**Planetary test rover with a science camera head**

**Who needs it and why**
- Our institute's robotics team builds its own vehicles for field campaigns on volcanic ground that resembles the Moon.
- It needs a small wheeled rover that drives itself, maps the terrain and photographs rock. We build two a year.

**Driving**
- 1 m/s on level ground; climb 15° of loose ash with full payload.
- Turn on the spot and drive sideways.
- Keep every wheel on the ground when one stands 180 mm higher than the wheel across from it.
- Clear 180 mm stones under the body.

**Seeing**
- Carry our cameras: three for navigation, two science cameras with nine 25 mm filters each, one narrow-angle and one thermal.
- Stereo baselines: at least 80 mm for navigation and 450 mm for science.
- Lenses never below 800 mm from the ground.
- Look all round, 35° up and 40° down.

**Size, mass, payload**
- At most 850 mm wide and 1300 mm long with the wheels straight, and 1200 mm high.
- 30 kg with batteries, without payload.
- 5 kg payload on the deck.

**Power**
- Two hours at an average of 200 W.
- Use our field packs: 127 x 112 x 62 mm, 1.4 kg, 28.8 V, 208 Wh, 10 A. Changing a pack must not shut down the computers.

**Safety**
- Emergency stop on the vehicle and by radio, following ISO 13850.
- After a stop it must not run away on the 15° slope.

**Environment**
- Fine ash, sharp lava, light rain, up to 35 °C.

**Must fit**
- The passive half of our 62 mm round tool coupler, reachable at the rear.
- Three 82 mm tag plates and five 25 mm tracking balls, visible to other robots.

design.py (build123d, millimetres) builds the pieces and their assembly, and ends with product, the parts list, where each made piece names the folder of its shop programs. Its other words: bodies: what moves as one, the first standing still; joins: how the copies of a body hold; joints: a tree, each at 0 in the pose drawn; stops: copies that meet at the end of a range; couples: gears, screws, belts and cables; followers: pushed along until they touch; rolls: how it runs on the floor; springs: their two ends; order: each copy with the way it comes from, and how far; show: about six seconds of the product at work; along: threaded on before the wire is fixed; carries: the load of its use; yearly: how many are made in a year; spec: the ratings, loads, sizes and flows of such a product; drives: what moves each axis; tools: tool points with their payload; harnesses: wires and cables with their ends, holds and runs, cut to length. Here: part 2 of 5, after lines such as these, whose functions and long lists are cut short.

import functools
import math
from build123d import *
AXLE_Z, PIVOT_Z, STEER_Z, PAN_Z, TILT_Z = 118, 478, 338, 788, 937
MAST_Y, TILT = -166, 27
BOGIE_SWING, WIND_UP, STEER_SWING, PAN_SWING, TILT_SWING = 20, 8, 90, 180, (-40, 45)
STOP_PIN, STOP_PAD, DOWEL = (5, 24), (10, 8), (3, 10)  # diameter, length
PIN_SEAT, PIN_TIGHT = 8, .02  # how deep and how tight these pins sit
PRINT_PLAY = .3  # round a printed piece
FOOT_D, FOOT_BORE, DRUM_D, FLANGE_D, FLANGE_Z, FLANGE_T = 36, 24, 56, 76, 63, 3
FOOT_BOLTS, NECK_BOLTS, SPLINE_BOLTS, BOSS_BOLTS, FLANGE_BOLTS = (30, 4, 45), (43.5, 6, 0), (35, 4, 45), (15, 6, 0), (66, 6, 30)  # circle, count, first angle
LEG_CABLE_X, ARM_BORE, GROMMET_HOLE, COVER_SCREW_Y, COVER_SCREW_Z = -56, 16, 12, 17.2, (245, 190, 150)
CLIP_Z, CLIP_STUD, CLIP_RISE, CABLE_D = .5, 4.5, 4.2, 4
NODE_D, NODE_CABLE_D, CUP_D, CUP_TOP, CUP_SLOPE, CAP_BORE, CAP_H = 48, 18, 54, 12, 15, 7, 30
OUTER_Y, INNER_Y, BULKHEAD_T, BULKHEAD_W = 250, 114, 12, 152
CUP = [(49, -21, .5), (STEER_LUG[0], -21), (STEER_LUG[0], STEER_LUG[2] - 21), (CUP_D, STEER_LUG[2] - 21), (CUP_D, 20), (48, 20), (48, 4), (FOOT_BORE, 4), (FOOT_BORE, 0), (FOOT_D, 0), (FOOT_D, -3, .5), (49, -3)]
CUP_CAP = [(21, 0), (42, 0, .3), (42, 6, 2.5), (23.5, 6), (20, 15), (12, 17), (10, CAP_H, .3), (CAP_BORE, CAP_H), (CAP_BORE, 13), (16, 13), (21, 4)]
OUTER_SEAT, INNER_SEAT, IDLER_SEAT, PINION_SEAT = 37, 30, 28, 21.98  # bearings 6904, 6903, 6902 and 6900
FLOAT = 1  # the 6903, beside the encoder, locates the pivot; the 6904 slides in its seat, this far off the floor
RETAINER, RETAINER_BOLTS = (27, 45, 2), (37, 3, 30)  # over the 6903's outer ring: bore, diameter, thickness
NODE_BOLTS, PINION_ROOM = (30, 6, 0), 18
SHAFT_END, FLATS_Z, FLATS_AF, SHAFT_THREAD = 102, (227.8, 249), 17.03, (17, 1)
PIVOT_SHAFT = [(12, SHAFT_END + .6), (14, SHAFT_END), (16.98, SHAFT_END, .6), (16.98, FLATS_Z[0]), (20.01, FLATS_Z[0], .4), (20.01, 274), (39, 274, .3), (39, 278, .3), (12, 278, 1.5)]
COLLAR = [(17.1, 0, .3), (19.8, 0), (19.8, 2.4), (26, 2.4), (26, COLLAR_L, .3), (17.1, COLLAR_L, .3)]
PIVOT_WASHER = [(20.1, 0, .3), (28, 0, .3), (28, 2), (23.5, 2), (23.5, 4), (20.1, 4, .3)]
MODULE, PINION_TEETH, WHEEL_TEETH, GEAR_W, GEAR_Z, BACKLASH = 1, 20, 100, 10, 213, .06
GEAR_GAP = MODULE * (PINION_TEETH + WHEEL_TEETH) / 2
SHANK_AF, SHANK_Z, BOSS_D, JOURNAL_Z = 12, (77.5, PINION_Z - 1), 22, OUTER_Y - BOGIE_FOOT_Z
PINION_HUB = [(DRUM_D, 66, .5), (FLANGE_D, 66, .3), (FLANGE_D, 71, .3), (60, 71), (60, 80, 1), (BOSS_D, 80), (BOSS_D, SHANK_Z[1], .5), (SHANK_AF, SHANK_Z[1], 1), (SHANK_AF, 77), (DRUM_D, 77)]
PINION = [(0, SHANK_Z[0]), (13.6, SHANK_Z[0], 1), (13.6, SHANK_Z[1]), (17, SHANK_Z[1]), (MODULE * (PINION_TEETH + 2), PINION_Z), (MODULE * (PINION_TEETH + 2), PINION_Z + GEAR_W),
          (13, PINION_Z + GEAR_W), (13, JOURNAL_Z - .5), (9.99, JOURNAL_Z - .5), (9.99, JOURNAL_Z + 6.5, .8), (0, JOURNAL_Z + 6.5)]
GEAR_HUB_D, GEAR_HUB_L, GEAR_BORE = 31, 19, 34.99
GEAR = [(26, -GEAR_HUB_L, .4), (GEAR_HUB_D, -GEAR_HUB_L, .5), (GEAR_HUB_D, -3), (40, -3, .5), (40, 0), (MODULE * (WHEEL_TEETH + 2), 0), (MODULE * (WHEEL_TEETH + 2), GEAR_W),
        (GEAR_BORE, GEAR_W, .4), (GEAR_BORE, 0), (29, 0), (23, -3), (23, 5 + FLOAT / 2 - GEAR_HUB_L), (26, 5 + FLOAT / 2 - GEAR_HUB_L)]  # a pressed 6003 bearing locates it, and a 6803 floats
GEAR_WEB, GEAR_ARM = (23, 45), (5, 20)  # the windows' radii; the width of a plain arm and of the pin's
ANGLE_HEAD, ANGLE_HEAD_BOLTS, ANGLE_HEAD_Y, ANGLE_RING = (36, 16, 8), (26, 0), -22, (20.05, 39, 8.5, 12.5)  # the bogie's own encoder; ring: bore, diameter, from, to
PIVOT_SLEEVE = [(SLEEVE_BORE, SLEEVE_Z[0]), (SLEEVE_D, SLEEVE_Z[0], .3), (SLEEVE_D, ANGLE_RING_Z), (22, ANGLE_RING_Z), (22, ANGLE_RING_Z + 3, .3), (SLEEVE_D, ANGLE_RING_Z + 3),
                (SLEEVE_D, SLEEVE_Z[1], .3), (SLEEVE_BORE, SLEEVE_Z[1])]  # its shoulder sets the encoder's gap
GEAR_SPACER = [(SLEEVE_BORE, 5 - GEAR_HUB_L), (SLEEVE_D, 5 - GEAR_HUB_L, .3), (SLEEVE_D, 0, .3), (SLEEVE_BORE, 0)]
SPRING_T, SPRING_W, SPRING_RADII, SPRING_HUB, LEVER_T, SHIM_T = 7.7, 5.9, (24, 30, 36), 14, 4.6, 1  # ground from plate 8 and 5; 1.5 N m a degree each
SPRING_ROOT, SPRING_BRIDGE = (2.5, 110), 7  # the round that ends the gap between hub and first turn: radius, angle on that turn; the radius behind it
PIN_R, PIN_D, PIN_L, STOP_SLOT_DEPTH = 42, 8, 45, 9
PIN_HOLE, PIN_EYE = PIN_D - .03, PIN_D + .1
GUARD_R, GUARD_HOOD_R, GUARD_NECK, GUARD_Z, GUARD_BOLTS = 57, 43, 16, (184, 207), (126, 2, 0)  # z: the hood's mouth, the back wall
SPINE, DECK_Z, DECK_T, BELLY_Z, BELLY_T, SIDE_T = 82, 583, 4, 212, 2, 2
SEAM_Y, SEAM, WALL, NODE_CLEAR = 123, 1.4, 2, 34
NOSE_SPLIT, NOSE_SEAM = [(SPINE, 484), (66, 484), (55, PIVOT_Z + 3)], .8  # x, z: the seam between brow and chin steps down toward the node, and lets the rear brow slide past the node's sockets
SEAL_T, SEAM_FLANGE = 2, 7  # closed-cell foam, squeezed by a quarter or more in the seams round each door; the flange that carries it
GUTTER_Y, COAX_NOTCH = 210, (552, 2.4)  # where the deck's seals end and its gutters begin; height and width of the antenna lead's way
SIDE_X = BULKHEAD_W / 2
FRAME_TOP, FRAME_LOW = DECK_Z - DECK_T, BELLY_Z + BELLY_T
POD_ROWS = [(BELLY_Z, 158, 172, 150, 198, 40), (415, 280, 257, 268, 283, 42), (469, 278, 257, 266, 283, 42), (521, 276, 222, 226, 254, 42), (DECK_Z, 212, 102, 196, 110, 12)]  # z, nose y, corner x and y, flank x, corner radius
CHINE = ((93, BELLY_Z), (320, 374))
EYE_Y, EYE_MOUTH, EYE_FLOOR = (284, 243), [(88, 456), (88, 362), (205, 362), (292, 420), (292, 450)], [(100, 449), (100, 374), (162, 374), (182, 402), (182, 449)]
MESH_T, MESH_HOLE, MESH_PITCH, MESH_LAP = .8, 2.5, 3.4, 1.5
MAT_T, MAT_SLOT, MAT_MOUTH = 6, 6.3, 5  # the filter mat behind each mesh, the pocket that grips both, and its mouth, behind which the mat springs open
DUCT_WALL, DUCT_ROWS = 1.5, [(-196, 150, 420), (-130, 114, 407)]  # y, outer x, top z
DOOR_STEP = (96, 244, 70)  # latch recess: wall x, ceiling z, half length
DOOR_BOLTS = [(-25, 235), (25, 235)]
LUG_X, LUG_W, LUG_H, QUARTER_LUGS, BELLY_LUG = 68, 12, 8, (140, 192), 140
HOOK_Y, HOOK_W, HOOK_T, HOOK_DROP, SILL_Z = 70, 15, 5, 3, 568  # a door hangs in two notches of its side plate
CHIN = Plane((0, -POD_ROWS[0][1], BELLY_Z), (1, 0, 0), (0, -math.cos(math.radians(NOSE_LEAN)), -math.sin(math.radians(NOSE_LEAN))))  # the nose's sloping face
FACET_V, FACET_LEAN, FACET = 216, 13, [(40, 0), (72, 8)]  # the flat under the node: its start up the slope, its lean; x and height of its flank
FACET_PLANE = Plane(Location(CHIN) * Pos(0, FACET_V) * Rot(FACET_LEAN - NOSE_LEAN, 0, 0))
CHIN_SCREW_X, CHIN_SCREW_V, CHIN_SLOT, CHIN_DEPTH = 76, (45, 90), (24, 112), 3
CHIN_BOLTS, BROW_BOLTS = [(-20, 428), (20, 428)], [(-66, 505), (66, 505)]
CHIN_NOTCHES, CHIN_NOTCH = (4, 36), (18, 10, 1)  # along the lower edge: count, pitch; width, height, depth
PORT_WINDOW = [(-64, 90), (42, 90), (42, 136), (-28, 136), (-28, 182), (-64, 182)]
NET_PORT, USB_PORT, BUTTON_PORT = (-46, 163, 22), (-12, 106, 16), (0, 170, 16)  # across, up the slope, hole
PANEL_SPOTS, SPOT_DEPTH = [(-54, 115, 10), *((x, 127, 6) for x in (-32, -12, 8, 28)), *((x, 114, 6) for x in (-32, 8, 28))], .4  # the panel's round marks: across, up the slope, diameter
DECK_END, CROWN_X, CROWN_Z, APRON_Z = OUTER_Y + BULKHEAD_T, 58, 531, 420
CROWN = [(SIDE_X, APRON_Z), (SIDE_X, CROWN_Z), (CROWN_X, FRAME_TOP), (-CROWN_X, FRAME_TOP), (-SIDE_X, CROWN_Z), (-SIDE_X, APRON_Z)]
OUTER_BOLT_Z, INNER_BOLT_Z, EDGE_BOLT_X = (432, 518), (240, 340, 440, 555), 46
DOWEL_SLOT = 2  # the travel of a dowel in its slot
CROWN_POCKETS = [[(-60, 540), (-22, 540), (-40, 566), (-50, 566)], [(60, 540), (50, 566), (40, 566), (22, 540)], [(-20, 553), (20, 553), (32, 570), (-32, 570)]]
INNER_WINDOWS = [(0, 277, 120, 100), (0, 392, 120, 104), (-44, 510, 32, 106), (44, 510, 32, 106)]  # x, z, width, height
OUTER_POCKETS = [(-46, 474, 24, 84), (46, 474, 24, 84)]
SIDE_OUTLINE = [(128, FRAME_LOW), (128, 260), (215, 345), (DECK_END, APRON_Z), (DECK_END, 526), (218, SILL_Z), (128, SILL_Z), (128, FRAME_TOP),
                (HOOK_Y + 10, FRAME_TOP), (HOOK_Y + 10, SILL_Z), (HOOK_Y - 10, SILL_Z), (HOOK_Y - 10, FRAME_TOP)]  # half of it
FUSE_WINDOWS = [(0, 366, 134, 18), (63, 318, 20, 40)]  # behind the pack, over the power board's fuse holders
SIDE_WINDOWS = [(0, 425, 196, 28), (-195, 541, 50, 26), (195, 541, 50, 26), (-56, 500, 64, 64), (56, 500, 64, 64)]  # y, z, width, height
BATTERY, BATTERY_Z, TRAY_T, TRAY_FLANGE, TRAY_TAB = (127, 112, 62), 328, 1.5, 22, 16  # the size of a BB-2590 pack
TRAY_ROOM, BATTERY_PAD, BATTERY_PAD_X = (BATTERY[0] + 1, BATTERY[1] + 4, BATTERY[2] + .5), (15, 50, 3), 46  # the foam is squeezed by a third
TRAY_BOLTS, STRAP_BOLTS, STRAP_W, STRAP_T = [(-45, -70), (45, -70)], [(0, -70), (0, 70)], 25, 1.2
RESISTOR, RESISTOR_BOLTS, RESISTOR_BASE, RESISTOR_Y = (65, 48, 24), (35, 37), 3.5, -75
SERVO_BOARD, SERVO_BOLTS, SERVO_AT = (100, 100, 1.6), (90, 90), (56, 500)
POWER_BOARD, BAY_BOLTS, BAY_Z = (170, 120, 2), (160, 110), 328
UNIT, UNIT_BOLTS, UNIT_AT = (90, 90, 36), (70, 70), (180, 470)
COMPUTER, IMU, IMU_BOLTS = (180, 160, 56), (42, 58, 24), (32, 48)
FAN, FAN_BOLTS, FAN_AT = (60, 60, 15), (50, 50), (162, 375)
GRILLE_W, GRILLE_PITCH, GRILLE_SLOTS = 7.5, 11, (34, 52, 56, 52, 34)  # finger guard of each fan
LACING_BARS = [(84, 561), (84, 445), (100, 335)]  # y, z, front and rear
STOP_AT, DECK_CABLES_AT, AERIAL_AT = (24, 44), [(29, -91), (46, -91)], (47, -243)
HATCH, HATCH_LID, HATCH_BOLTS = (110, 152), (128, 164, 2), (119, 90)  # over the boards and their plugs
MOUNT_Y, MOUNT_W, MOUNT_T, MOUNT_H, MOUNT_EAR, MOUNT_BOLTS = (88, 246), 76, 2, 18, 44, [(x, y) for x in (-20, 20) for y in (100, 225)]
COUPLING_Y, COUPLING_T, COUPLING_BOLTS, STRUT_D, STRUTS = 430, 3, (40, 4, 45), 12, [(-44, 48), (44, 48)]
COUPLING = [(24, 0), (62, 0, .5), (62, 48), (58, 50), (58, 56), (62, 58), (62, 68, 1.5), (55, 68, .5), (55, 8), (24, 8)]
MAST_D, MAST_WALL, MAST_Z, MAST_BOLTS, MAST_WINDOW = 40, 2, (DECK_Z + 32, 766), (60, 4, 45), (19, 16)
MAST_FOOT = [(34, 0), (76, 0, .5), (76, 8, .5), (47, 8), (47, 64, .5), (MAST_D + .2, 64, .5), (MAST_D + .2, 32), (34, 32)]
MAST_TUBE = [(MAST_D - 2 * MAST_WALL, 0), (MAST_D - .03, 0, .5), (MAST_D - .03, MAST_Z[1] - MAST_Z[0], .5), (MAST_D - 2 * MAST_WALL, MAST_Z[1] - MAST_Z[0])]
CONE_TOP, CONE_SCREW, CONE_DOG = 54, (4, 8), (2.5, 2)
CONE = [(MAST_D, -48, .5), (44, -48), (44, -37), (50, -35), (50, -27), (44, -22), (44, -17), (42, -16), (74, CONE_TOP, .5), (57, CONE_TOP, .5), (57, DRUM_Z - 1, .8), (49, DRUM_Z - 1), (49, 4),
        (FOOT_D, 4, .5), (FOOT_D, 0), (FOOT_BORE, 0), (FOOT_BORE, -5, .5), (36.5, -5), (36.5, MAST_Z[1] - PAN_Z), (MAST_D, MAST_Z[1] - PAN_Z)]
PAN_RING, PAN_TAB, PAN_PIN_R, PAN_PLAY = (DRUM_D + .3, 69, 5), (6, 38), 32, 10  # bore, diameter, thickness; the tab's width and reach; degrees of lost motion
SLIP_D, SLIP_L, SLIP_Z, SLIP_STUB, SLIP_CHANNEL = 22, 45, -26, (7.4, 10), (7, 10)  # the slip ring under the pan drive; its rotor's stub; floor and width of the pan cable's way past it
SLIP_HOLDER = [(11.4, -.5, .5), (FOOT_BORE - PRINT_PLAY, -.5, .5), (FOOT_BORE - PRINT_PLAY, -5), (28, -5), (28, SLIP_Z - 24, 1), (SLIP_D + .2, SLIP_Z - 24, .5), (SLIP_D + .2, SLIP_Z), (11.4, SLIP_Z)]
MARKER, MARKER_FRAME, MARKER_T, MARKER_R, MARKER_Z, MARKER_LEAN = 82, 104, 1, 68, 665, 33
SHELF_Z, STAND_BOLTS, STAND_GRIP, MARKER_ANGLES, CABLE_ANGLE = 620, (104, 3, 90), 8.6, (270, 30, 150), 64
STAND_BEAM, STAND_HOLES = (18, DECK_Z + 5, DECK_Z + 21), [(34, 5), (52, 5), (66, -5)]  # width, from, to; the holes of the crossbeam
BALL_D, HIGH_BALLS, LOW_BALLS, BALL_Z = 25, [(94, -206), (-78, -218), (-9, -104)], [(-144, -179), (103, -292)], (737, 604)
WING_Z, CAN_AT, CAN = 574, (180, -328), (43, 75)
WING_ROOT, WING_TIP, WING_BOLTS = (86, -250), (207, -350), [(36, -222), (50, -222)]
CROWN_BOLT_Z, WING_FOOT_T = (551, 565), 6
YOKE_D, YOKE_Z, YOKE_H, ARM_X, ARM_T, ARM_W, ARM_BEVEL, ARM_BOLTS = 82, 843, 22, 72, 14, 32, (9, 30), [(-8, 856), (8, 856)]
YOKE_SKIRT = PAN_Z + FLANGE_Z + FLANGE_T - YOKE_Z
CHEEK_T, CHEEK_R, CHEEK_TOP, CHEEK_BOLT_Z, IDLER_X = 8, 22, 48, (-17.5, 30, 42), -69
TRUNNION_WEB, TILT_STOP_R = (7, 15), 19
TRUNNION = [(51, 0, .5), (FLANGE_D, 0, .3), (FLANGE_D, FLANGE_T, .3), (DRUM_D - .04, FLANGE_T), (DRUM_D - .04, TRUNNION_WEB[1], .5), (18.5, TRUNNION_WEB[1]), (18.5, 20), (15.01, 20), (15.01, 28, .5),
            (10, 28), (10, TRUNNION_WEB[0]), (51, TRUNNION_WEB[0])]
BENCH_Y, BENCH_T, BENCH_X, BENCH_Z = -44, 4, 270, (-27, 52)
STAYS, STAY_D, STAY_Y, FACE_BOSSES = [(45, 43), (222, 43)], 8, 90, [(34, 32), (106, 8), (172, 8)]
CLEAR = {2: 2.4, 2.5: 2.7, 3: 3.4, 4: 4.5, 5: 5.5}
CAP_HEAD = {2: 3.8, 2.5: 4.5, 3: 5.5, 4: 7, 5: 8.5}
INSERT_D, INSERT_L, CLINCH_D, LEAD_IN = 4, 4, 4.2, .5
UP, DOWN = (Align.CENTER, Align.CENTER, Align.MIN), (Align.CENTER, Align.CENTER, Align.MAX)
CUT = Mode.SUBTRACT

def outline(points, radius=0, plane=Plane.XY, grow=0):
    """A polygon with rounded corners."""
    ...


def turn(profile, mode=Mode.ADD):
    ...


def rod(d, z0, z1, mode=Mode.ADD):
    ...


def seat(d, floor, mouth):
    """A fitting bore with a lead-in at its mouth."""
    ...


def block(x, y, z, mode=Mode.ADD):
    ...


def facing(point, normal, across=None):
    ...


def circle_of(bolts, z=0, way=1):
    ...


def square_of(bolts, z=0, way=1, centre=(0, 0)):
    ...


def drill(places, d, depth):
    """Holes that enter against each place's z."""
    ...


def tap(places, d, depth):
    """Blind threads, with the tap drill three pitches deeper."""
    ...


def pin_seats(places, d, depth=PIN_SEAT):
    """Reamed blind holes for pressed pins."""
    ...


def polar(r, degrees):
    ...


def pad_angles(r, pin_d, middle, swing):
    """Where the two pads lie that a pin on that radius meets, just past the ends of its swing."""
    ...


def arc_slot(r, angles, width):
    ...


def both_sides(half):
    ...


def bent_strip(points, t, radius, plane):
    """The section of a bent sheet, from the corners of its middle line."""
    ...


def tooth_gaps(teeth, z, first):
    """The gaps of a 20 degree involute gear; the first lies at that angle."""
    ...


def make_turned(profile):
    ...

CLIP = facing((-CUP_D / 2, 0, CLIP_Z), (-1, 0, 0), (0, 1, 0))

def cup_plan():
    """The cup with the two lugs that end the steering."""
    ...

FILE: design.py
def make_steering_cup():
    """z = 0 is the drive's seat; the rim rises toward the tube, at +x."""
    with BuildPart() as cup:
        turn(CUP)
        extrude(cup_plan(), CUP_D, mode=Mode.INTERSECT)
        split(bisect_by=Plane(Pos(0, 0, CUP_TOP) * Rot(0, -CUP_SLOPE, 0)), keep=Keep.BOTTOM)
        drill(circle_of(FOOT_BOLTS, 4), CLEAR[3], 4)
        tap([CLIP], 3, CLIP_STUD + 1)
    return cup.part


def make_steering_cap():
    with BuildPart() as cap:
        turn(CUP_CAP)
        drill(circle_of(FOOT_BOLTS, 6), CLEAR[3], 6)
    return cap.part


def make_pivot_shaft():
    with BuildPart() as shaft:
        turn(PIVOT_SHAFT)
        for side in (1, -1):
            block((side * FLATS_AF / 2, side * 12), (-12, 12), FLATS_Z, CUT)
        drill(circle_of(NODE_BOLTS, 278), CLEAR[4], 4)
    return shaft.part


def make_pivot_collar():
    return make_turned(COLLAR)


def make_pivot_washer():
    return make_turned(PIVOT_WASHER)


def make_pivot_sleeve():
    return make_turned(PIVOT_SLEEVE)


def make_gear_spacer():
    return make_turned(GEAR_SPACER)


def make_bearing_retainer():
    bore, d, t = RETAINER
    with BuildPart() as retainer:
        rod(d, 0, t)
        rod(bore, 0, t, CUT)
        drill(circle_of(RETAINER_BOLTS, t), CLEAR[3], t)
    return retainer.part


def hexagon(across, z):
    with BuildSketch(Plane.XY.offset(z)) as shape:
        RegularPolygon(across / 2, 6, major_radius=False)
    return shape.sketch


def make_pinion_hub():
    with BuildPart() as hub:
        turn(PINION_HUB)
        drill(circle_of(FLANGE_BOLTS, 71), 3, 5)
        extrude(hexagon(SHANK_AF, 77), SHANK_Z[1] - 77, mode=CUT)
    return hub.part


def make_bogie_pinion():
    """Its hexagon is pressed into the drive's hub, and its far end runs in the outer bulkhead."""
    with BuildPart() as pinion:
        turn(PINION)
        extrude(tooth_gaps(PINION_TEETH, SHANK_Z[1], 270), GEAR_W + 1, dir=(0, 0, 1), mode=CUT)
        with BuildSketch(Plane.XY.offset(SHANK_Z[0])):
            Circle(SHANK_AF)
            add(hexagon(SHANK_AF + .04, 0), mode=CUT)
        extrude(amount=SHANK_Z[1] - SHANK_Z[0], mode=CUT)
    return pinion.part


def gear_windows():
    (inner, outer), (arm, pin_arm) = GEAR_WEB, GEAR_ARM
    with BuildSketch() as web:
        Circle(outer)
        Circle(inner, mode=CUT)
        for angle, wide in ((0, arm), (90, arm), (180, arm), (270, pin_arm)):
            Rectangle(outer + 1, wide, angle, (Align.MIN, Align.CENTER), CUT)
        fillet(web.vertices(), 5.5)
    return web.sketch


def make_bogie_gear(profile=GEAR, pin_hole=PIN_HOLE):
    """Its teeth and the pinion's are hardened and greased; their flanks see 930 MPa at the drive's peak."""
    with BuildPart() as gear:
        turn(profile)
        extrude(tooth_gaps(WHEEL_TEETH, 0, 90 + 180 / WHEEL_TEETH), GEAR_W, dir=(0, 0, 1), mode=CUT)
        extrude(gear_windows(), GEAR_W, dir=(0, 0, 1), mode=CUT)
        drill([(0, -PIN_R, GEAR_W)], pin_hole, GEAR_W)
    return gear.part


def guard_hood(r, z):
    """A trough round the drive's axis, which the deck shuts."""
    with BuildSketch(Plane.XY.offset(z)) as hood:
        with Locations((0, GEAR_GAP - r)):
            Rectangle(2 * r, FRAME_TOP - .5 - PIVOT_Z - GEAR_GAP + r, align=(Align.CENTER, Align.MIN))
        fillet(hood.vertices().group_by(Axis.Y)[0], r - .5)
    return hood.sketch


def make_gear_guard():
    """Keeps fingers and grit out of the gears and springs"""
    mouth, back = GUARD_Z
    with BuildPart() as guard:
        rod(2 * GUARD_R, back, OUTER_Y)
        extrude(guard_hood(GUARD_HOOD_R, mouth), back + WALL - mouth)
        with Locations((0, GEAR_GAP)):
            rod(2 * GUARD_NECK, back, OUTER_Y)
        with BuildSketch(Plane.XY.offset(OUTER_Y)):
            SlotCenterToCenter(GUARD_BOLTS[0], 12)
        extrude(amount=-4)
        rod(2 * (GUARD_R - WALL), back + WALL, OUTER_Y, CUT)
        extrude(guard_hood(GUARD_HOOD_R - WALL, mouth), back - mouth, mode=CUT)
        with Locations((0, GEAR_GAP)):
            rod(2 * (GUARD_NECK - WALL), back + WALL, OUTER_Y, CUT)
            rod(BOSS_D + 1.5, back, back + WALL, CUT)
        rod(GEAR_HUB_D + 1.5, back, back + WALL, CUT)
        drill(circle_of(GUARD_BOLTS, OUTER_Y), CLEAR[3], 4)
    return guard.part


def shaft_flats():
    """Pressed onto the shaft's flats, so that it has no play."""
    with BuildSketch() as hole:
        Circle(9.99)
        Rectangle(FLATS_AF - .03, 30, mode=Mode.INTERSECT)
    return hole.sketch


def make_bogie_spring():
    """A flat spiral of three half turns, from the shaft's flats to the gear's pin. At its stops it gives 11 and 13 N m, with 580 MPa in the coil and 540 at the root; its polished flanks endure 630."""
    first, (root_r, root_angle) = SPRING_RADII[0], SPRING_ROOT
    shift = (SPRING_RADII[1] - first) / 2
    with BuildPart() as spring:
        with BuildSketch() as sketch:
            for k, r in enumerate(SPRING_RADII):
                SlotArc(Edge.make_circle(r, Plane((0, shift if k % 2 else -shift, 0)), 90 + 180 * k % 360, 270 + 180 * k % 360), SPRING_W)
            Circle(SPRING_HUB)
            with Locations((0, -shift)):
                Polygon((0, 0), (0, first), polar(first, root_angle), align=None)
                with Locations((0, first + SPRING_W / 2 - SPRING_BRIDGE)):
                    Circle(SPRING_BRIDGE)
                with Locations(polar(first - SPRING_W / 2 - root_r, root_angle)):
                    Circle(root_r, mode=CUT)
            with Locations((0, -PIN_R)):
                Circle(PIN_D + 1)
                Circle(PIN_EYE / 2, mode=CUT)
            for corner in ((SPRING_BRIDGE, SPRING_HUB), (-PIN_D, 8 - PIN_R), (-PIN_D - 1, 1 - PIN_R)):
                fillet(sketch.vertices().sort_by_distance((*corner, 0))[0], 3)
        extrude(amount=SPRING_T)
        extrude(shaft_flats(), SPRING_T, mode=CUT)
    return spring.part


def make_stop_lever():
    """The gear's pin meets the ends of the slot when the springs are wound up."""
    reach = WIND_UP - math.degrees(.3 / PIN_R)
    with BuildPart() as lever:
        extrude(outline([(-14, 16), (-19, -PIN_R - 10), (19, -PIN_R - 10), (14, 16)], 10), LEVER_T)
        extrude(arc_slot(PIN_R, (270 - reach, 270 + reach), PIN_D + .6), LEVER_T, dir=(0, 0, 1), mode=CUT)
        extrude(shaft_flats(), LEVER_T, mode=CUT)
    return lever.part


def windows(spots, radius):
    with BuildSketch() as sketch:
        for x, y, w, h in spots:
            with Locations((x, y)):
                RectangleRounded(w, h, radius)
    return sketch.sketch


def edge_bolts(heights):
    return [facing((side * SIDE_X, z, BULKHEAD_T / 2), (side, 0, 0)) for side in (1, -1) for z in heights]


def rim_bolts(z, way):
    return [facing((side * EDGE_BOLT_X, z, BULKHEAD_T / 2), (0, way, 0)) for side in (1, -1)]


def dowel_slots(spots, rotation=0):
    with BuildSketch() as slots:
        with Locations(*spots):
            SlotCenterToCenter(DOWEL_SLOT, DOWEL[0] + PIN_TIGHT, rotation)
    return slots.sketch


# A dowel in each side of a bulkhead, level with its bore, keeps the four bores at one height. Each plate has one round hole; its other dowels stand in slots that point at it.
SIDE_DOWELS, DECK_DOWEL = edge_bolts([PIVOT_Z]), facing((0, FRAME_TOP, BULKHEAD_T / 2), (0, 1, 0))
DOWEL_Y = [end * (y + BULKHEAD_T / 2) for y in (INNER_Y, OUTER_Y) for end in (-1, 1)]
SIDE_SLOTS, DECK_SLOT = [(y, PIVOT_Z) for y in DOWEL_Y[1:]], [(0, DOWEL_Y[1])]


def crown_edge(z):
    return SIDE_X + (CROWN_X - SIDE_X) * (z - CROWN_Z) / (FRAME_TOP - CROWN_Z)


def crown_bolts(side):
    return [facing((side * crown_edge(z), z, BULKHEAD_T / 2), (side * (FRAME_TOP - CROWN_Z), SIDE_X - CROWN_X, 0)) for z in CROWN_BOLT_Z]


BOGIE_PADS = pad_angles(PIN_R, PIN_D, 270, (-BOGIE_SWING, BOGIE_SWING))


def make_outer_bulkhead():
    """Carries the outer bearings of pivot and pinion, and the padded slot that ends the bogie's swing; its pocketed crown shows above the nose. y is the height over the ground."""
    with BuildPart() as plate:
        extrude(outline(CROWN, 3), BULKHEAD_T)
        extrude(Pos(0, 0, 2) * windows(OUTER_POCKETS, 7), BULKHEAD_T, mode=CUT)
        for pocket in CROWN_POCKETS:
            extrude(outline(pocket, 3.5, Plane.XY.offset(2)), BULKHEAD_T, mode=CUT)
        with Locations((0, PIVOT_Z)):
            rod(OUTER_SEAT - 4, 0, BULKHEAD_T, CUT)
            seat(OUTER_SEAT, 3 - FLOAT, BULKHEAD_T)  # seat of a 6904 bearing
            drill(circle_of(GUARD_BOLTS, BULKHEAD_T), 3, BULKHEAD_T)
        with Locations((0, PIVOT_Z + GEAR_GAP)):
            rod(PINION_ROOM, 0, 8, CUT)
            seat(PINION_SEAT, 6, 0)  # seat of a 6900 bearing
        extrude(Pos(0, PIVOT_Z) * arc_slot(PIN_R, BOGIE_PADS, STOP_PAD[0]), STOP_SLOT_DEPTH, dir=(0, 0, 1), mode=CUT)
        pin_seats(SIDE_DOWELS, DOWEL[0])
        drill([(x, z, BULKHEAD_T) for x, z in CHIN_BOLTS + BROW_BOLTS], 3, BULKHEAD_T)
        drill([(x, PIVOT_Z + z, BULKHEAD_T) for x, z in STRUTS], CLEAR[5], BULKHEAD_T)
        tap(edge_bolts(OUTER_BOLT_Z), 4, 9)
        tap(rim_bolts(FRAME_TOP, 1) + crown_bolts(1) + crown_bolts(-1), 4, 8)
    return plate.part


def make_inner_bulkhead():
    """Carries the pivot's inner bearing and the bogie drive."""
    with BuildPart() as plate:
        extrude(outline(both_sides([(SIDE_X, FRAME_LOW), (SIDE_X, FRAME_TOP)]), 3), BULKHEAD_T)
        extrude(windows(INNER_WINDOWS, 8), BULKHEAD_T, mode=CUT)
        with Locations((0, PIVOT_Z)):
            rod(INNER_SEAT - 4, 0, BULKHEAD_T, CUT)
            seat(INNER_SEAT, 7, 0)  # seat of a 6903 bearing
            tap(circle_of(RETAINER_BOLTS, 0, -1), 3, 7)
        with Locations((0, PIVOT_Z + GEAR_GAP)):
            rod(FOOT_BORE, 0, BULKHEAD_T, CUT)
            seat(FOOT_D, BULKHEAD_T - 2, BULKHEAD_T)
            drill(circle_of(FOOT_BOLTS, BULKHEAD_T), CLEAR[3], BULKHEAD_T)
        drill(square_of(ANGLE_HEAD_BOLTS, BULKHEAD_T, 1, (0, PIVOT_Z + ANGLE_HEAD_Y))[:2], CLEAR[3], BULKHEAD_T)
        tap(edge_bolts(INNER_BOLT_Z) + rim_bolts(FRAME_TOP, 1) + rim_bolts(FRAME_LOW, -1), 4, 9)
        pin_seats([*SIDE_DOWELS, DECK_DOWEL], DOWEL[0])
    return plate.part


POD_NUTS = DOOR_BOLTS + [(y, BATTERY_Z + z) for y, z in TRAY_BOLTS + STRAP_BOLTS]


def make_side_plate():
    """One side of the spine; x is the length, y the height."""
    with BuildPart() as plate:
        extrude(outline(both_sides(SIDE_OUTLINE), 2), SIDE_T)
        extrude(windows(SIDE_WINDOWS, 10), SIDE_T, mode=CUT)
        extrude(windows(FUSE_WINDOWS, 4), SIDE_T, mode=CUT)
        drill([(DOWEL_Y[0], PIVOT_Z, SIDE_T)], DOWEL[0] + PIN_TIGHT, SIDE_T)
        extrude(dowel_slots(SIDE_SLOTS), SIDE_T, mode=CUT)
        for end in (1, -1):
            drill([(end * (y + BULKHEAD_T / 2), z, SIDE_T) for y, row in ((OUTER_Y, OUTER_BOLT_Z), (INNER_Y, INNER_BOLT_Z)) for z in row], CLEAR[4], SIDE_T)
            drill(square_of(SERVO_BOLTS, SIDE_T, 1, (end * SERVO_AT[0], SERVO_AT[1])), CLINCH_D, SIDE_T)
            drill(square_of(UNIT_BOLTS, SIDE_T, 1, (end * UNIT_AT[0], UNIT_AT[1])), CLEAR[3], SIDE_T)
            drill(square_of(FAN_BOLTS, SIDE_T, 1, (end * FAN_AT[0], FAN_AT[1])), CLINCH_D, SIDE_T)
            with BuildSketch():
                for k, length in enumerate(GRILLE_SLOTS, -2):
                    with Locations((end * FAN_AT[0], FAN_AT[1] + k * GRILLE_PITCH)):
                        SlotOverall(length, GRILLE_W)
            extrude(amount=SIDE_T, mode=CUT)
        drill([(*at, SIDE_T) for at in both_sides(LACING_BARS)], CLEAR[3], SIDE_T)
        drill(square_of(BAY_BOLTS, SIDE_T, 1, (0, BAY_Z)) + [Pos(y, z, SIDE_T) for y, z in POD_NUTS], CLINCH_D, SIDE_T)
    return plate.part


def deck_bolts(ys, z, way):
    return [facing((a * EDGE_BOLT_X, b * (y + BULKHEAD_T / 2), z), (0, 0, way)) for y in ys for a in (1, -1) for b in (1, -1)]


def deck_plan(plane=Plane.XY, grow=0):
    half = [(CROWN_X, -DECK_END), (CROWN_X, -228), (SPINE - 1, -208)]
    return outline(both_sides(half + [(x, -y) for x, y in half[::-1]]), 3, plane, grow)


def make_deck():
    with BuildPart() as deck:
        extrude(deck_plan(), DECK_T)
        drill(deck_bolts((INNER_Y, OUTER_Y), DECK_T, 1), CLEAR[4], DECK_T)
        drill([(a * LUG_X, b * y, DECK_T) for y in QUARTER_LUGS for a in (1, -1) for b in (1, -1)], CLEAR[3], DECK_T)
        drill([(0, DOWEL_Y[0], DECK_T)], DOWEL[0] + PIN_TIGHT, DECK_T)
        extrude(dowel_slots(DECK_SLOT, 90), DECK_T, mode=CUT)
        with Locations((0, MAST_Y)):
            drill(circle_of(MAST_BOLTS, DECK_T), CLEAR[5], DECK_T)
            drill(circle_of(STAND_BOLTS, DECK_T), 3, DECK_T)
        drill([(x, y, DECK_T) for x, y in both_sides(WING_BOLTS) + MOUNT_BOLTS], 3, DECK_T)
        extrude(windows([(0, 0, *HATCH)], 8), DECK_T, mode=CUT)
        drill(square_of(HATCH_BOLTS, DECK_T), 3, DECK_T)
        for at, d in (*((at, GROMMET_HOLE) for at in DECK_CABLES_AT), (AERIAL_AT, 6.5)):
            drill([(*at, DECK_T)], d, DECK_T)
    return deck.part


def make_deck_hatch():
    *size, t = HATCH_LID
    with BuildPart() as lid:
        extrude(windows([(0, 0, *size)], 8), t)
        drill(square_of(HATCH_BOLTS, t), CLEAR[3], t)
        drill([(*STOP_AT, t)], 22.4, t)  # 22 mm panel hole
    return lid.part


def make_belly_plate():
    with BuildPart() as belly:
        extrude(windows([(0, 0, 2 * SPINE - 2, 2 * POD_ROWS[0][1] - 8)], 3), BELLY_T)
        drill(deck_bolts((INNER_Y,), BELLY_T, 1) + square_of(RESISTOR_BOLTS, BELLY_T, 1, (0, RESISTOR_Y)), CLEAR[4], BELLY_T)
        drill(square_of((2 * LUG_X, 2 * BELLY_LUG), BELLY_T) + square_of(IMU_BOLTS, BELLY_T), CLEAR[3], BELLY_T)
    return belly.part


def make_battery_tray():
    """A shelf with a lip and two end tabs, on which the pack stands by itself; y is up, z outward."""
    (long, high, deep), t = TRAY_ROOM, TRAY_T
    floor, rim = -high / 2 - t / 2, TRAY_TAB - high / 2
    with BuildPart() as tray:
        extrude(bent_strip([(-high / 2 - TRAY_FLANGE, t / 2), (floor, t / 2), (floor, deep + t / 2), (rim, deep + t / 2)], t, t, Plane.YZ), long / 2 - 8, both=True)
        extrude(bent_strip(both_sides([(long / 2 + t / 2, rim), (long / 2 + t / 2, floor)]), t, t, Plane.XY.offset(deep / 2)), deep / 2 - 10, both=True)
        drill([(*at, t) for at in TRAY_BOLTS + STRAP_BOLTS[:1]], CLEAR[3], t)
    return tray.part


def make_deck_mount():
    x, (y0, y1) = (MOUNT_W - MOUNT_T) / 2, MOUNT_Y
    with BuildPart() as mount:
        extrude(bent_strip(both_sides([(x, MOUNT_EAR), (x, MOUNT_T / 2)]), MOUNT_T, MOUNT_T, Plane.XZ.offset(-y1)), y1 - y0, dir=(0, -1, 0))
        extrude(outline([(y0, MOUNT_H), (y1 - 40, MOUNT_H), (y1 - 40, MOUNT_EAR), (y0, MOUNT_EAR)], plane=Plane.YZ), MOUNT_W, both=True, mode=CUT)
        extrude(outline([(y1 - 30, MOUNT_EAR), (y1, MOUNT_H), (y1, MOUNT_EAR)], plane=Plane.YZ), MOUNT_W, both=True, mode=CUT)
        drill([facing((MOUNT_W / 2, y1 - 30, 30), (1, 0, 0))], 6.6, MOUNT_W)
        drill([(x, y, MOUNT_T) for x, y in MOUNT_BOLTS], CLEAR[3], MOUNT_T)
    return mount.part


def make_coupling_plate():
    with BuildPart() as plate:
        extrude(outline(both_sides([(56, 58), (56, -40), (68, -52), (68, -84), (30, -100)]), 6), COUPLING_T)
        with Locations((0, -96)):
            rod(96, 0, COUPLING_T)
            rod(56, 0, COUPLING_T, CUT)
        rod(24, 0, COUPLING_T, CUT)
        drill(circle_of(COUPLING_BOLTS, COUPLING_T), CLEAR[4], COUPLING_T)
        drill([(x, y, COUPLING_T) for x, y in STRUTS], CLEAR[5], COUPLING_T)
    return plate.part


def make_coupling():
    """The passive half of the tool coupler."""
    with BuildPart() as coupling:
        turn(COUPLING)
        drill(circle_of(COUPLING_BOLTS, 0, -1), 4, 8)
    return coupling.part


def make_stay(d, length, thread):
    with BuildPart() as stay:
        rod(d, 0, length)
        tap([facing((0, 0, 0), (0, 0, -1)), Pos(0, 0, length)], thread, 12)
    return stay.part


def make_lacing_bar():
    return make_stay(STAY_D, BULKHEAD_W, 3)


def make_coupling_strut():
    return make_stay(STRUT_D, COUPLING_Y - DECK_END, 5)


def pod_plan(z, nose, x, y, flank, radius, wall):
    with BuildSketch(Plane.XY.offset(z)) as plan:
        with BuildLine():
            Polyline((x - wall, y - wall), (SPINE, nose - wall), (0, nose - wall), (0, wall - nose), (SPINE, wall - nose), (x - wall, wall - y))
            ThreePointArc((x - wall, wall - y), (flank - wall, 0), (x - wall, y - wall))
        make_face()
        fillet(plan.vertices().group_by(Axis.X)[-1], radius - wall)
    return plan.sketch


@functools.cache
def hull(wall=0):
    """The left half of the body, or the room inside that wall."""
    (x0, z0), (x1, z1) = CHINE
    inset = [(0, 1.17), (0, 1.17), (-.3, 1), (-.65, .8), (-1, .45)]  # how far each crease moves down and in, in walls
    with BuildPart() as half:
        loft([pod_plan(row[0] + dz * wall, *row[1:], dx * wall) for row, (dz, dx) in zip(POD_ROWS, inset)], ruled=True)
        split(bisect_by=Plane((x0, 0, z0), z_dir=(z0 - z1, 0, x1 - x0)).offset(wall))
        if wall > 0:
            split(bisect_by=Plane.XY.offset(BELLY_Z + wall))
    return half.part


def seam_section(wall):
    """The pod's section inside that wall, at the rim of a quarter."""
    with BuildPart() as end:
        add(hull(wall))
        split(bisect_by=Plane.XZ.offset(SEAM_Y + SEAM / 2))
    return end.faces().sort_by(Axis.Y)[-1]


def eye(wall=0):
    """The scoop that leads to a cooling mesh."""
    with BuildPart() as scoop:
        loft([outline(points, radius, Plane.XZ.offset(y - wall), wall) for points, radius, y in zip((EYE_MOUTH, EYE_FLOOR), (14, 12), EYE_Y)], ruled=True)
    return scoop.part


def deck_lugs(ys):
    return [Pos(LUG_X, y, FRAME_TOP) for y in ys]

def quarter_lugs():
    return deck_lugs(-y for y in QUARTER_LUGS) + [facing((LUG_X, -BELLY_LUG, FRAME_LOW), (0, 0, -1), (1, 0, 0))]


def chin_lugs():
    return [Location(CHIN) * Pos(CHIN_SCREW_X, v, -CHIN_DEPTH - WALL) for v in CHIN_SCREW_V]


def add_lugs(places, x, rise):
    """Lugs for heat-set inserts, which reach from a shell's rim in under the spine's plates."""
    with Locations(*places):
        block((-6, SPINE + 8 - x), (-LUG_W / 2, LUG_W / 2), (-LUG_H, 0))
        block((SPINE + 1 - x, SPINE + 8 - x), (-LUG_W / 2, LUG_W / 2), (0, rise))
    drill(places, INSERT_D, LUG_H)


@functools.cache
def make_left_quarter():
    """The pod's front left end, and its rear right. Mesh and filter slide into a pocket behind the scoop."""
    seam, floor, room_lap = -SEAM_Y - SEAM / 2, Plane.XZ.offset(EYE_Y[1] - WALL), MESH_LAP + PRINT_PLAY
    (x, top), (_, low) = EYE_FLOOR[:2]
    with BuildPart() as room:
        add(hull(WALL))
        add(eye(WALL), mode=CUT)
        block((0, 300), (seam - WALL, 300), (200, 600), CUT)
    with BuildPart() as shell:
        add(hull())
        add(eye(), mode=CUT)
        block((SPINE + .5, 300), (-300, seam), (200, 600), Mode.INTERSECT)
        add(room.part, mode=CUT)
        extrude(seam_section(SEAM_FLANGE), WALL, dir=(0, -1, 0), mode=CUT)
        extrude(outline(EYE_FLOOR, 12, floor, room_lap + DUCT_WALL), -MAT_SLOT - DUCT_WALL)
        extrude(outline(EYE_FLOOR, 12, floor, room_lap), -MAT_SLOT, mode=CUT)
        block((x - 5, x + 12), (floor.origin.Y, floor.origin.Y + MAT_MOUTH), (low - room_lap, top + room_lap), CUT)
        extrude(outline(EYE_FLOOR, 14, floor, -4), MAT_SLOT + WALL, both=True, mode=CUT)
        add_lugs(quarter_lugs()[:2], LUG_X, DECK_T - 1)
        add_lugs(quarter_lugs()[2:], LUG_X, BELLY_T - 1)
        add_lugs(chin_lugs(), CHIN_SCREW_X, CHIN_DEPTH + 1)
    return shell.part


def make_right_quarter():
    with BuildPart() as shell:
        mirror(make_left_quarter(), Plane.YZ)
    return shell.part


def make_door_seal():
    """Bonded to a quarter's flange; the door's edge presses on it. y is the height."""
    outer, inner = (Plane.XZ.offset(SEAM_Y + SEAM / 2).to_local_coords(seam_section(wall)) for wall in (PRINT_PLAY, SEAM_FLANGE))
    with BuildPart() as seal:
        extrude(outer, SEAL_T, dir=(0, 0, 1))
        extrude(inner, SEAL_T, dir=(0, 0, 1), mode=CUT)
        block((-1, SPINE - 1 + SEAL_T), (200, 600), (0, SEAL_T), CUT)
    return seal.part


def make_deck_seal():
    with BuildPart() as seal:
        block((SPINE - 1, SPINE - 1 + SEAL_T), (-GUTTER_Y, GUTTER_Y), (-DECK_T, 0))
    return seal.part


@functools.cache
def make_left_gutter():
    """Shuts the corner between deck, crown and pod, and sheds what falls there over the brow; bedded in silicone"""
    (z0, y0, *_), (_, y1, *_), (notch_z, notch) = *POD_ROWS[-2:], COAX_NOTCH
    fall, under = (DECK_Z - z0) / (y0 - y1), FRAME_TOP - WALL
    end = DECK_Z - fall * (DECK_END - y1)
    below = [(-DECK_END, end - 1.4 * WALL), ((under + 1.4 * WALL - DECK_Z) / fall - y1, under), (6 - GUTTER_Y, under), (6 - GUTTER_Y, FRAME_TOP)]
    with BuildPart() as gutter:
        extrude(outline([(-GUTTER_Y, FRAME_TOP), (-GUTTER_Y, DECK_Z), (-y1, DECK_Z), (-DECK_END, end), *below], plane=Plane.YZ.offset(CROWN_X - 1)), SPINE + 1.2 - CROWN_X)
        extrude(outline([(-DECK_END, FRAME_TOP), *below], plane=Plane.YZ.offset(CROWN_X - 1)), -WALL)
        extrude(deck_plan(Plane.XY.offset(FRAME_TOP), PRINT_PLAY), DECK_T, mode=CUT)
        extrude(outline(CROWN, 0, Plane.XZ.offset(OUTER_Y - PRINT_PLAY), PRINT_PLAY), BULKHEAD_T + 1, mode=CUT)
        block((0, CROWN_X), (-OUTER_Y, notch - OUTER_Y), (notch_z - notch / 2, notch_z + notch / 2), CUT)
    return gutter.part


def make_right_gutter():
    with BuildPart() as gutter:
        mirror(make_left_gutter(), Plane.YZ)
    return gutter.part


DOOR_SCREWS = [facing((DOOR_STEP[0], y, z), (1, 0, 0)) for y, z in DOOR_BOLTS]


def make_pod_door():
    """The middle of a pod, over the battery; it hangs on two hooks, and its captive screws sit in a step of the chine."""
    x, z, half = DOOR_STEP
    with BuildPart() as room:
        add(hull(WALL))
        block((x - WALL, 200), (-half - WALL, half + WALL), (200, z + WALL), CUT)
    with BuildPart() as door:
        add(hull())
        block((SPINE + .5, 300), (SEAM / 2 - SEAM_Y, SEAM_Y - SEAM / 2), (200, 600), Mode.INTERSECT)
        block((x, 200), (-half, half), (200, z), CUT)
        add(room.part, mode=CUT)
        with Locations(*DOOR_SCREWS):
            rod(11, SIDE_X + SIDE_T - x, -1)
        drill(DOOR_SCREWS, INSERT_D, 20)
        back, top, tip = SIDE_X - PRINT_PLAY, SILL_Z + HOOK_T, SILL_Z - HOOK_DROP
        hook = [(SPINE + 8, DECK_Z - 1), (SPINE + 1, DECK_Z - 1), (SPINE + 1, top), (back - 4, top), (back - 4, tip), (back - 1, tip), (back, tip + 1), (back, SILL_Z),
                (SIDE_X + SIDE_T + PRINT_PLAY, SILL_Z), (SIDE_X + SIDE_T + 1.5, tip), (SPINE + 8, tip)]
        for y in (HOOK_Y, -HOOK_Y):
            extrude(outline(hook, plane=Plane.XZ.offset(y)), HOOK_W / 2, both=True)
    return door.part


def nose_section(depth):
    line = [(-row[1], row[0]) for row in POD_ROWS]
    return outline(line + [(y + depth, z) for y, z in line[::-1]], plane=Plane.YZ)


def facet_section(wall=0):
    return outline(both_sides(FACET), plane=Plane(Location(FACET_PLANE) * Pos(0, 0, -wall) * Rot(90, 0, 0)))


def nose_skin(z, inner_y, bolts):
    """The spine's end from its seam to that height, with bosses, and a collar round the node, that reach the outer bulkhead."""
    extrude(nose_section(1.2 * WALL), SPINE - 1, both=True)
    with Locations(facing((0, -DECK_END, PIVOT_Z), (0, -1, 0))):
        rod(2 * (NODE_CLEAR + WALL), PRINT_PLAY, 14.5)
    seam = [(x, high + math.copysign(NOSE_SEAM / 2, z - PIVOT_Z)) for x, high in NOSE_SPLIT]
    extrude(outline(both_sides([(SPINE, z), *seam]), plane=Plane.XZ.offset(inner_y)), 300, mode=Mode.INTERSECT)
    with Locations(*(facing((x, -DECK_END, high), (0, -1, 0)) for x, high in bolts)):
        rod(11, 0, 13.5 if z > PIVOT_Z else 16.5)
        rod(CLEAR[3], 0, 10, CUT)
        rod(6.5, 10, 20, CUT)
    drill([facing((0, -300, PIVOT_Z), (0, -1, 0))], 2 * NODE_CLEAR, 50)


def make_brow_cover():
    with BuildPart() as cover:
        nose_skin(DECK_Z, DECK_END + .3, BROW_BOLTS)
    return cover.part


def make_rear_brow_cover():
    """The brow cover, notched for the coupling's struts."""
    with BuildPart() as cover:
        add(make_brow_cover())
        with BuildSketch(Plane.XZ.offset(DECK_END)):
            for x, z in STRUTS:
                SlotCenterPoint((x, PIVOT_Z + z + STRUT_D), (x, PIVOT_Z + z), STRUT_D + 1)
        extrude(amount=20, mode=CUT)
    return cover.part


def make_tail_cover():
    with BuildPart() as cover:
        extrude(facet_section(WALL), 60, both=True)
        extrude(nose_section(10), SPINE - 1, both=True, mode=Mode.INTERSECT)
        nose_skin(BELLY_Z, 0, CHIN_BOLTS)
        extrude(facet_section(), 60, both=True, mode=CUT)
        with Locations(Location(CHIN)):
            for side in (1, -1):
                block((side * (CHIN_SCREW_X - 7), side * (SPINE - 1)), (CHIN_SLOT[0] - WALL, CHIN_SLOT[1] + WALL), (-CHIN_DEPTH - WALL, -1))
                block((side * (CHIN_SCREW_X - 5), side * SPINE), CHIN_SLOT, (-CHIN_DEPTH, 1), CUT)
                drill([(side * CHIN_SCREW_X, v) for v in CHIN_SCREW_V], CLEAR[3], 6)
    return cover.part


def port_window(depth, grow=0):
    """An L whose upright ends in a round about the network socket."""
    with BuildSketch(CHIN.offset(-depth)) as window:
        add(outline(PORT_WINDOW, grow=grow))
        fillet(window.vertices().sort_by(Axis.Y)[:-2], 7 + grow)
        fillet(window.vertices().group_by(Axis.Y)[-1], 17 + grow)
    return window.sketch


def make_chin_cover():
    """The tail cover, with the service panel's window and the power button."""
    with BuildPart() as cover:
        add(make_tail_cover())
        extrude(port_window(WALL + .5), WALL + 2, mode=CUT)
        extrude(port_window(.6, 6), 2, mode=CUT)
        drill([Location(CHIN) * Pos(*BUTTON_PORT[:2], 1)], BUTTON_PORT[2] + .3, 5)
        (count, pitch), (wide, high, deep) = CHIN_NOTCHES, CHIN_NOTCH
        with Locations(Location(CHIN)):
            with GridLocations(pitch, 0, count, 1):
                block((-wide / 2, wide / 2), (-WALL, high), (-deep, 1), CUT)
    return cover.part


def make_service_panel():
    with BuildPart() as panel:
        extrude(outline(PORT_WINDOW, 2, grow=4), 1.5)
        for x, y, d in (NET_PORT, USB_PORT):
            drill([(x, y, 1.5)], d + .3, 1.5)
        for x, y, d in PANEL_SPOTS:
            drill([(x, y, 1.5)], d, SPOT_DEPTH)
    return panel.part


def make_eye_mesh():
    field, (x, z) = outline(EYE_FLOOR, 14, grow=-6).face(), EYE_FLOOR[1]
    spots = [(x + MESH_PITCH * i, z + MESH_PITCH * k) for i in range(25) for k in range(25)]
    with BuildPart() as mesh:
        extrude(outline(EYE_FLOOR, 12, grow=MESH_LAP), MESH_T)
        with Locations(*(p for p in spots if field.is_inside(p))):
            Box(MESH_HOLE, MESH_HOLE, MESH_T, align=UP, mode=CUT)
    return mesh.part


def make_air_filter():
    """Open-cell filter foam of 80 pores an inch, which pulls out of its slot to be washed; 1.7 l/s pass it at 0.4 m/s"""
    with BuildPart() as mat:
        extrude(outline(EYE_FLOOR, 12, grow=MESH_LAP), MAT_T)
    return mat.part


FAN_FACE = SIDE_X + SIDE_T + FAN[2]


def duct_body(wall):
    """The way from the front filter to the fan, round the boxed unit above it."""
    mouth, x, low = WALL + MAT_SLOT + DUCT_WALL - EYE_Y[1], FAN_FACE + 2, FAN_AT[1] - FAN[1] / 2 - 2
    rows = [(mouth, EYE_FLOOR, 12), (mouth + 3, EYE_FLOOR, 12)]
    rows += [(y + wall * k, [(x, top), (x, low), (out - 6, low), (out, low + 28), (out, top)], 2) for k, (y, out, top) in enumerate(DUCT_ROWS)]
    with BuildPart() as way_in:
        loft([outline(points, radius, Plane.XZ.offset(-y), wall * 1.2) for y, points, radius in rows], ruled=True)
        near = 1 + DUCT_WALL - wall
        block((0, SIDE_X + SIDE_T + UNIT[2] + near), (-UNIT_AT[0] - UNIT[0] / 2 - near, 0), (UNIT_AT[1] - UNIT[1] / 2 - near, DECK_Z), CUT)
    return way_in.part


@functools.cache
def make_left_duct():
    """Lets the fan draw filtered air only, which keeps the body under pressure and leaves by the rear filters"""
    with BuildPart() as duct:
        add(duct_body(DUCT_WALL))
        with Locations(facing((FAN_FACE + PRINT_PLAY, -FAN_AT[0], FAN_AT[1]), (1, 0, 0), (0, 1, 0))):
            with Locations((0, 0, 1)):
                Box(FAN[0] + 4, FAN[1] + 4, 4.5, align=DOWN)
            Box(FAN[0] + 1, FAN[1] + 1, 4, align=DOWN, mode=CUT)
            Box(FAN[0] - 3, FAN[1] - 3, 6, mode=CUT)
        add(duct_body(0), mode=CUT)
    return duct.part


def make_right_duct():
    with BuildPart() as duct:
        mirror(make_left_duct(), Plane.YZ)
    return duct.part


# ================================================================ Mast, markers and antennas
def make_mast_foot():
    with BuildPart() as foot:
        turn(MAST_FOOT)
        drill(circle_of(MAST_BOLTS, 0, -1), 5, 8)
        drill([facing((*polar(30, CABLE_ANGLE), MAST_WINDOW[0]), (*polar(1, CABLE_ANGLE), 0))], MAST_WINDOW[1], 20)
    return foot.part


CONE_SCREWS = [facing((*polar(MAST_D / 2 + CONE_SCREW[1] - CONE_DOG[1], a), -31), (*polar(1, a), 0)) for a in MARKER_ANGLES]
PAN_PIN = Pos(PAN_PIN_R, 0, CONE_TOP)
NECK_SCREW, NECK_SCREW_AT = (3, 12), facing((0, -22.5, -2.5), (0, -1, 0))


def make_mast_tube():
    """The dog points of the cone's screws stand in its three holes."""
    with BuildPart() as tube:
        turn(MAST_TUBE)
        drill([Pos(0, 0, PAN_Z - MAST_Z[0]) * p for p in CONE_SCREWS], CONE_DOG[0] + .05, CONE_SCREW[1] + 1)
    return tube.part


def make_mast_cone():
    """The mast's flared top; z = 0 is the pan drive's seat."""
    with BuildPart() as cone:
        turn(CONE)
        drill(circle_of(FOOT_BOLTS), CLEAR[3], 5)
        drill(CONE_SCREWS, *CONE_SCREW)
        drill([NECK_SCREW_AT * Pos(0, 0, 3)], NECK_SCREW[0], NECK_SCREW[1] + 3)
        pin_seats([PAN_PIN], DOWEL[0], DOWEL[1] - PAN_RING[2])
    return cone.part


def make_slip_ring_holder():
    """Hangs in the cone's bore on the neck's set screw, clocked by the heads of the drive's screws."""
    floor, wide = SLIP_CHANNEL
    with BuildPart() as holder:
        turn(SLIP_HOLDER)
        block((floor, MAST_D), (-wide / 2, wide / 2), (SLIP_Z - SLIP_L, 0), CUT)
        drill(circle_of(FOOT_BOLTS, -5), CAP_HEAD[3] + 2 * PRINT_PLAY, 4)
        drill([NECK_SCREW_AT], CLEAR[3], NECK_SCREW[1])
    return holder.part


def make_pan_stop_ring():
    """The yoke's screw takes it along by its tab until its notch meets the cone's pin, so the pan has just over one turn"""
    (bore, d, t), (wide, reach) = PAN_RING, PAN_TAB
    half = PAN_PLAY + math.degrees(math.asin(DOWEL[0] / 2 / PAN_PIN_R))
    with BuildPart() as ring:
        with BuildSketch():
            Circle(d / 2)
            Polygon((0, 0), polar(d, -half), polar(d, half), align=None, mode=CUT)
            Circle(PAN_PIN_R - DOWEL[0] / 2 - .3)
            Rectangle(wide, reach, align=(Align.CENTER, Align.MIN))
            Circle(bore / 2, mode=CUT)
        extrude(amount=t)
    return ring.part


MARKERS = [Pos(0, MAST_Y, MARKER_Z) * Rot(0, 0, a) * Pos(MARKER_R, 0, 0) * Rot(0, 90 - MARKER_LEAN, 0) for a in MARKER_ANGLES]
BALLS = [Pos(x, y, z - 11) for group, z in zip((HIGH_BALLS, LOW_BALLS), BALL_Z) for x, y in group]


def make_marker_stand():
    """A collar round the mast with three marker frames, three posts, a drilled crossbeam and two outriggers."""
    mast, posts, (wide, low, high) = Vector(0, MAST_Y), [Vector(*p) for p in HIGH_BALLS], STAND_BEAM
    tops = [z - 11 for z in BALL_Z]
    with BuildPart() as stand:
        with BuildSketch(Plane.XY.offset(low)):
            for post in posts:
                SlotCenterPoint((mast + post) / 2, post, wide)
        extrude(amount=high - low)
        for post, ball in zip((posts[1], posts[0]), map(Vector, LOW_BALLS)):
            reach = (ball - post).length
            side = [(0, low), (reach, low), (reach, tops[1]), (reach - 14, tops[1]), (0, high - 1)]
            extrude(outline(side, plane=Plane(post, ball - post, (ball - post).cross(Vector(0, 0, 1)))), 7, both=True)
            with Locations(ball):
                rod(15, low, tops[1])
        span = posts[0] - posts[1]
        with BuildSketch(Plane((posts[0] + posts[1]) / 2 + Vector(0, 0, (low + SHELF_Z) / 2 + 1), span, span.cross(Vector(0, 0, 1)))):
            Rectangle(span.length, SHELF_Z - low - 4)
            with Locations(*both_sides(STAND_HOLES)):
                Circle(3, mode=CUT)
        extrude(amount=1.5, both=True)
        for post in posts:
            with Locations(post):
                add(make_turned([(0, high), (wide - 1, high), (14, high + 16), (10, tops[0]), (0, tops[0])]))
        for a in MARKER_ANGLES:
            spoke = Pos(0, MAST_Y, 0) * Rot(0, 0, a)
            extrude(outline([(30, -24), (92, -44), (92, 44), (30, 24)], plane=Plane(spoke).offset(SHELF_Z - 2)), 5)
            extrude(outline([(40, SHELF_Z), (93, SHELF_Z), (40, 702)], plane=Plane(spoke * Rot(90, 0, 0))), 1.5, both=True)
        with Locations((0, MAST_Y)):
            rod(92, DECK_Z, SHELF_Z + 3)
            rod(STAND_BOLTS[0] + 10, DECK_Z, DECK_Z + 10)
            rod(82, DECK_Z, SHELF_Z - 2, CUT)
            rod(48, DECK_Z, SHELF_Z + 3, CUT)
            drill([facing((*polar(50, CABLE_ANGLE), DECK_Z + MAST_WINDOW[0]), (*polar(1, CABLE_ANGLE), 0))], 22, 14)
        with Locations(*MARKERS):
            Box(MARKER_FRAME, MARKER_FRAME, 4, align=DOWN)
            Box(MARKER + .6, MARKER + .6, MARKER_T, align=DOWN, mode=CUT)
        with Locations(mast):
            for d, floor in ((CLEAR[3], DECK_Z), (6.5, DECK_Z + STAND_GRIP)):
                drill(circle_of(STAND_BOLTS, high), d, high - floor)
        drill([(LUG_X, -QUARTER_LUGS[1], high)], 6.5, high - low)  # for the key of a shell's screw
        drill(BALLS, INSERT_D, 6)
    return stand.part


def make_marker_plate():
    with BuildPart() as plate:
        extrude(windows([(0, 0, MARKER, MARKER)], 1), MARKER_T)
    return plate.part


WING = Plane((*WING_ROOT, WING_Z), Vector(WING_TIP) - Vector(WING_ROOT), (0, 0, 1))


def wing_screws(side):
    return [Location(Plane.XZ.offset(OUTER_Y)) * p * Pos(0, 0, WING_FOOT_T) for p in crown_bolts(side)]


def wing_root():
    """Trims a wing to the pod's shoulder, and adds its foot on the bulkhead's edge and its tab on the deck."""
    y = WING_BOLTS[0][1]
    block((SPINE + 1, SPINE + 16), (y - 20, y + 7), (WING_Z - 6, DECK_Z + 4))
    block((0, SPINE + 1), (-400, 0), (500, 600), CUT)
    low = CROWN_BOLT_Z[0] - 8
    extrude(outline([(crown_edge(low), low), (SPINE + 2, low), (SPINE + 2, WING_Z), (crown_edge(WING_Z), WING_Z)], plane=Plane.XZ.offset(OUTER_Y)), BULKHEAD_T)
    with Locations(*wing_screws(1)):
        rod(CLEAR[4], -WING_FOOT_T, 0, CUT)
        rod(CAP_HEAD[4] + .6, 0, 70, CUT)
    add(hull(-.6), mode=CUT)
    block((WING_BOLTS[0][0] - 7, SPINE - 1), (y - 7, y + 7), (DECK_Z, DECK_Z + 4))
    block((SPINE - 2, SPINE + 2), (y - 7, y + 7), (DECK_Z + .6, DECK_Z + 4))
    drill([(*at, DECK_Z + 4) for at in WING_BOLTS], CLEAR[3], 4)


def make_antenna_wing():
    span, can = (Vector(WING_TIP) - Vector(WING_ROOT)).length, WING.to_local_coords(Vector(*CAN_AT, WING_Z))
    with BuildPart() as wing:
        for along, half, deep in ((-34, 36, 62), (span - 16, 21, 20)):
            with BuildSketch(Plane(WING.from_local_coords((along, 0, 0)), WING.y_dir, WING.x_dir)):
                Ellipse(half, deep)
                split(bisect_by=Plane.XZ)
        loft(ruled=True)
        extrude(outline([(60, -29), (span - 24, -24), (span + 14, 0), (span - 24, 24), (60, 29)], 6, WING), -3)
        with Locations(Location(WING)):
            block((-40, can.X), (-5, 5), (-32, -6), CUT)
            block((-40, 20), (0, 11), (-32, -6), CUT)
            with Locations((can.X, can.Y)):
                rod(26, -60, -4, CUT)
                rod(12.4, -4, 0, CUT)
        wing_root()
    return wing.part


def make_side_fin():
    """The black bracket opposite the antenna wing."""
    with BuildPart() as fin:
        loft([outline(points, plane=Plane.XY.offset(z)) for z, points in ((WING_Z + 3, [(SPINE, -222), (136, -266), (SPINE, -266)]), (WING_Z - 24, [(SPINE, -244), (92, -256), (SPINE, -256)]))])
        wing_root()
        mirror(about=Plane.YZ, mode=Mode.REPLACE)
    return fin.part


# ================================================================ Yoke and camera bar
PAN_SCREW = facing((0, -YOKE_D / 2, 3), (0, -1, 0))


def make_yoke_hub():
    with BuildPart() as hub:
        with BuildSketch() as plan:
            Circle(YOKE_D / 2)
            Rectangle(2 * ARM_X, ARM_W)
            fillet(plan.vertices().filter_by_position(Axis.X, -YOKE_D / 2, YOKE_D / 2), 6.5)
        extrude(amount=YOKE_H)
        rod(FLANGE_D + 1, 0, YOKE_SKIRT, CUT)
        seat(DRUM_D, YOKE_H, YOKE_SKIRT)
        drill(circle_of(FLANGE_BOLTS, YOKE_H), 3, YOKE_H - YOKE_SKIRT)
        drill([PAN_SCREW], 3, 4)
        tap([facing((side * ARM_X, y, z - YOKE_Z), (side, 0, 0)) for side in (1, -1) for y, z in ARM_BOLTS], 4, 9)
    return hub.part


def make_yoke_arm():
    """Its eye takes the tilt drive's drum or the trunnion; z is outward."""
    low = YOKE_Z - TILT_Z
    with BuildPart() as arm:
        with BuildSketch() as side:
            Circle(FLANGE_D / 2)
            Rectangle(ARM_W, -low, align=(Align.CENTER, Align.MAX))
            fillet(side.vertices().filter_by_position(Axis.Y, -FLANGE_D / 2, -1), 12)
        extrude(amount=ARM_T)
        seat(DRUM_D, 0, ARM_T)
        extrude(outline([(low, ARM_T - ARM_BEVEL[0]), (low + ARM_BEVEL[1], ARM_T), (low, ARM_T)], plane=Plane.YZ), ARM_W, both=True, mode=CUT)
        drill(circle_of(FLANGE_BOLTS, ARM_T), 3, ARM_T)
        for d, depth in ((CLEAR[4], ARM_T), (8, ARM_T - 4)):
            drill([(y, z - TILT_Z, ARM_T) for y, z in ARM_BOLTS], d, depth)
    return arm.part


TILT_PADS = pad_angles(TILT_STOP_R, STOP_PIN[0], 180, TILT_SWING)


def make_trunnion():
    """The idler cheek's pin runs in its padded slot."""
    with BuildPart() as trunnion:
        turn(TRUNNION)
        extrude(arc_slot(TILT_STOP_R, TILT_PADS, STOP_PAD[0]), TRUNNION_WEB[1], dir=(0, 0, 1), mode=CUT)
        drill(circle_of(FLANGE_BOLTS, FLANGE_T), CLEAR[3], FLANGE_T)
    return trunnion.part


def cheek_blank():
    """A plate square to the tilt axis that screws to the back of the bench."""
    extrude(outline([(BENCH_Y, -CHEEK_R), (CHEEK_R, -CHEEK_R), (CHEEK_R, CHEEK_R), (BENCH_Y + 18, CHEEK_TOP), (BENCH_Y, CHEEK_TOP)], 2), CHEEK_T)
    tap([facing((BENCH_Y, z, CHEEK_T / 2), (-1, 0, 0)) for z in CHEEK_BOLT_Z], 3, 8)
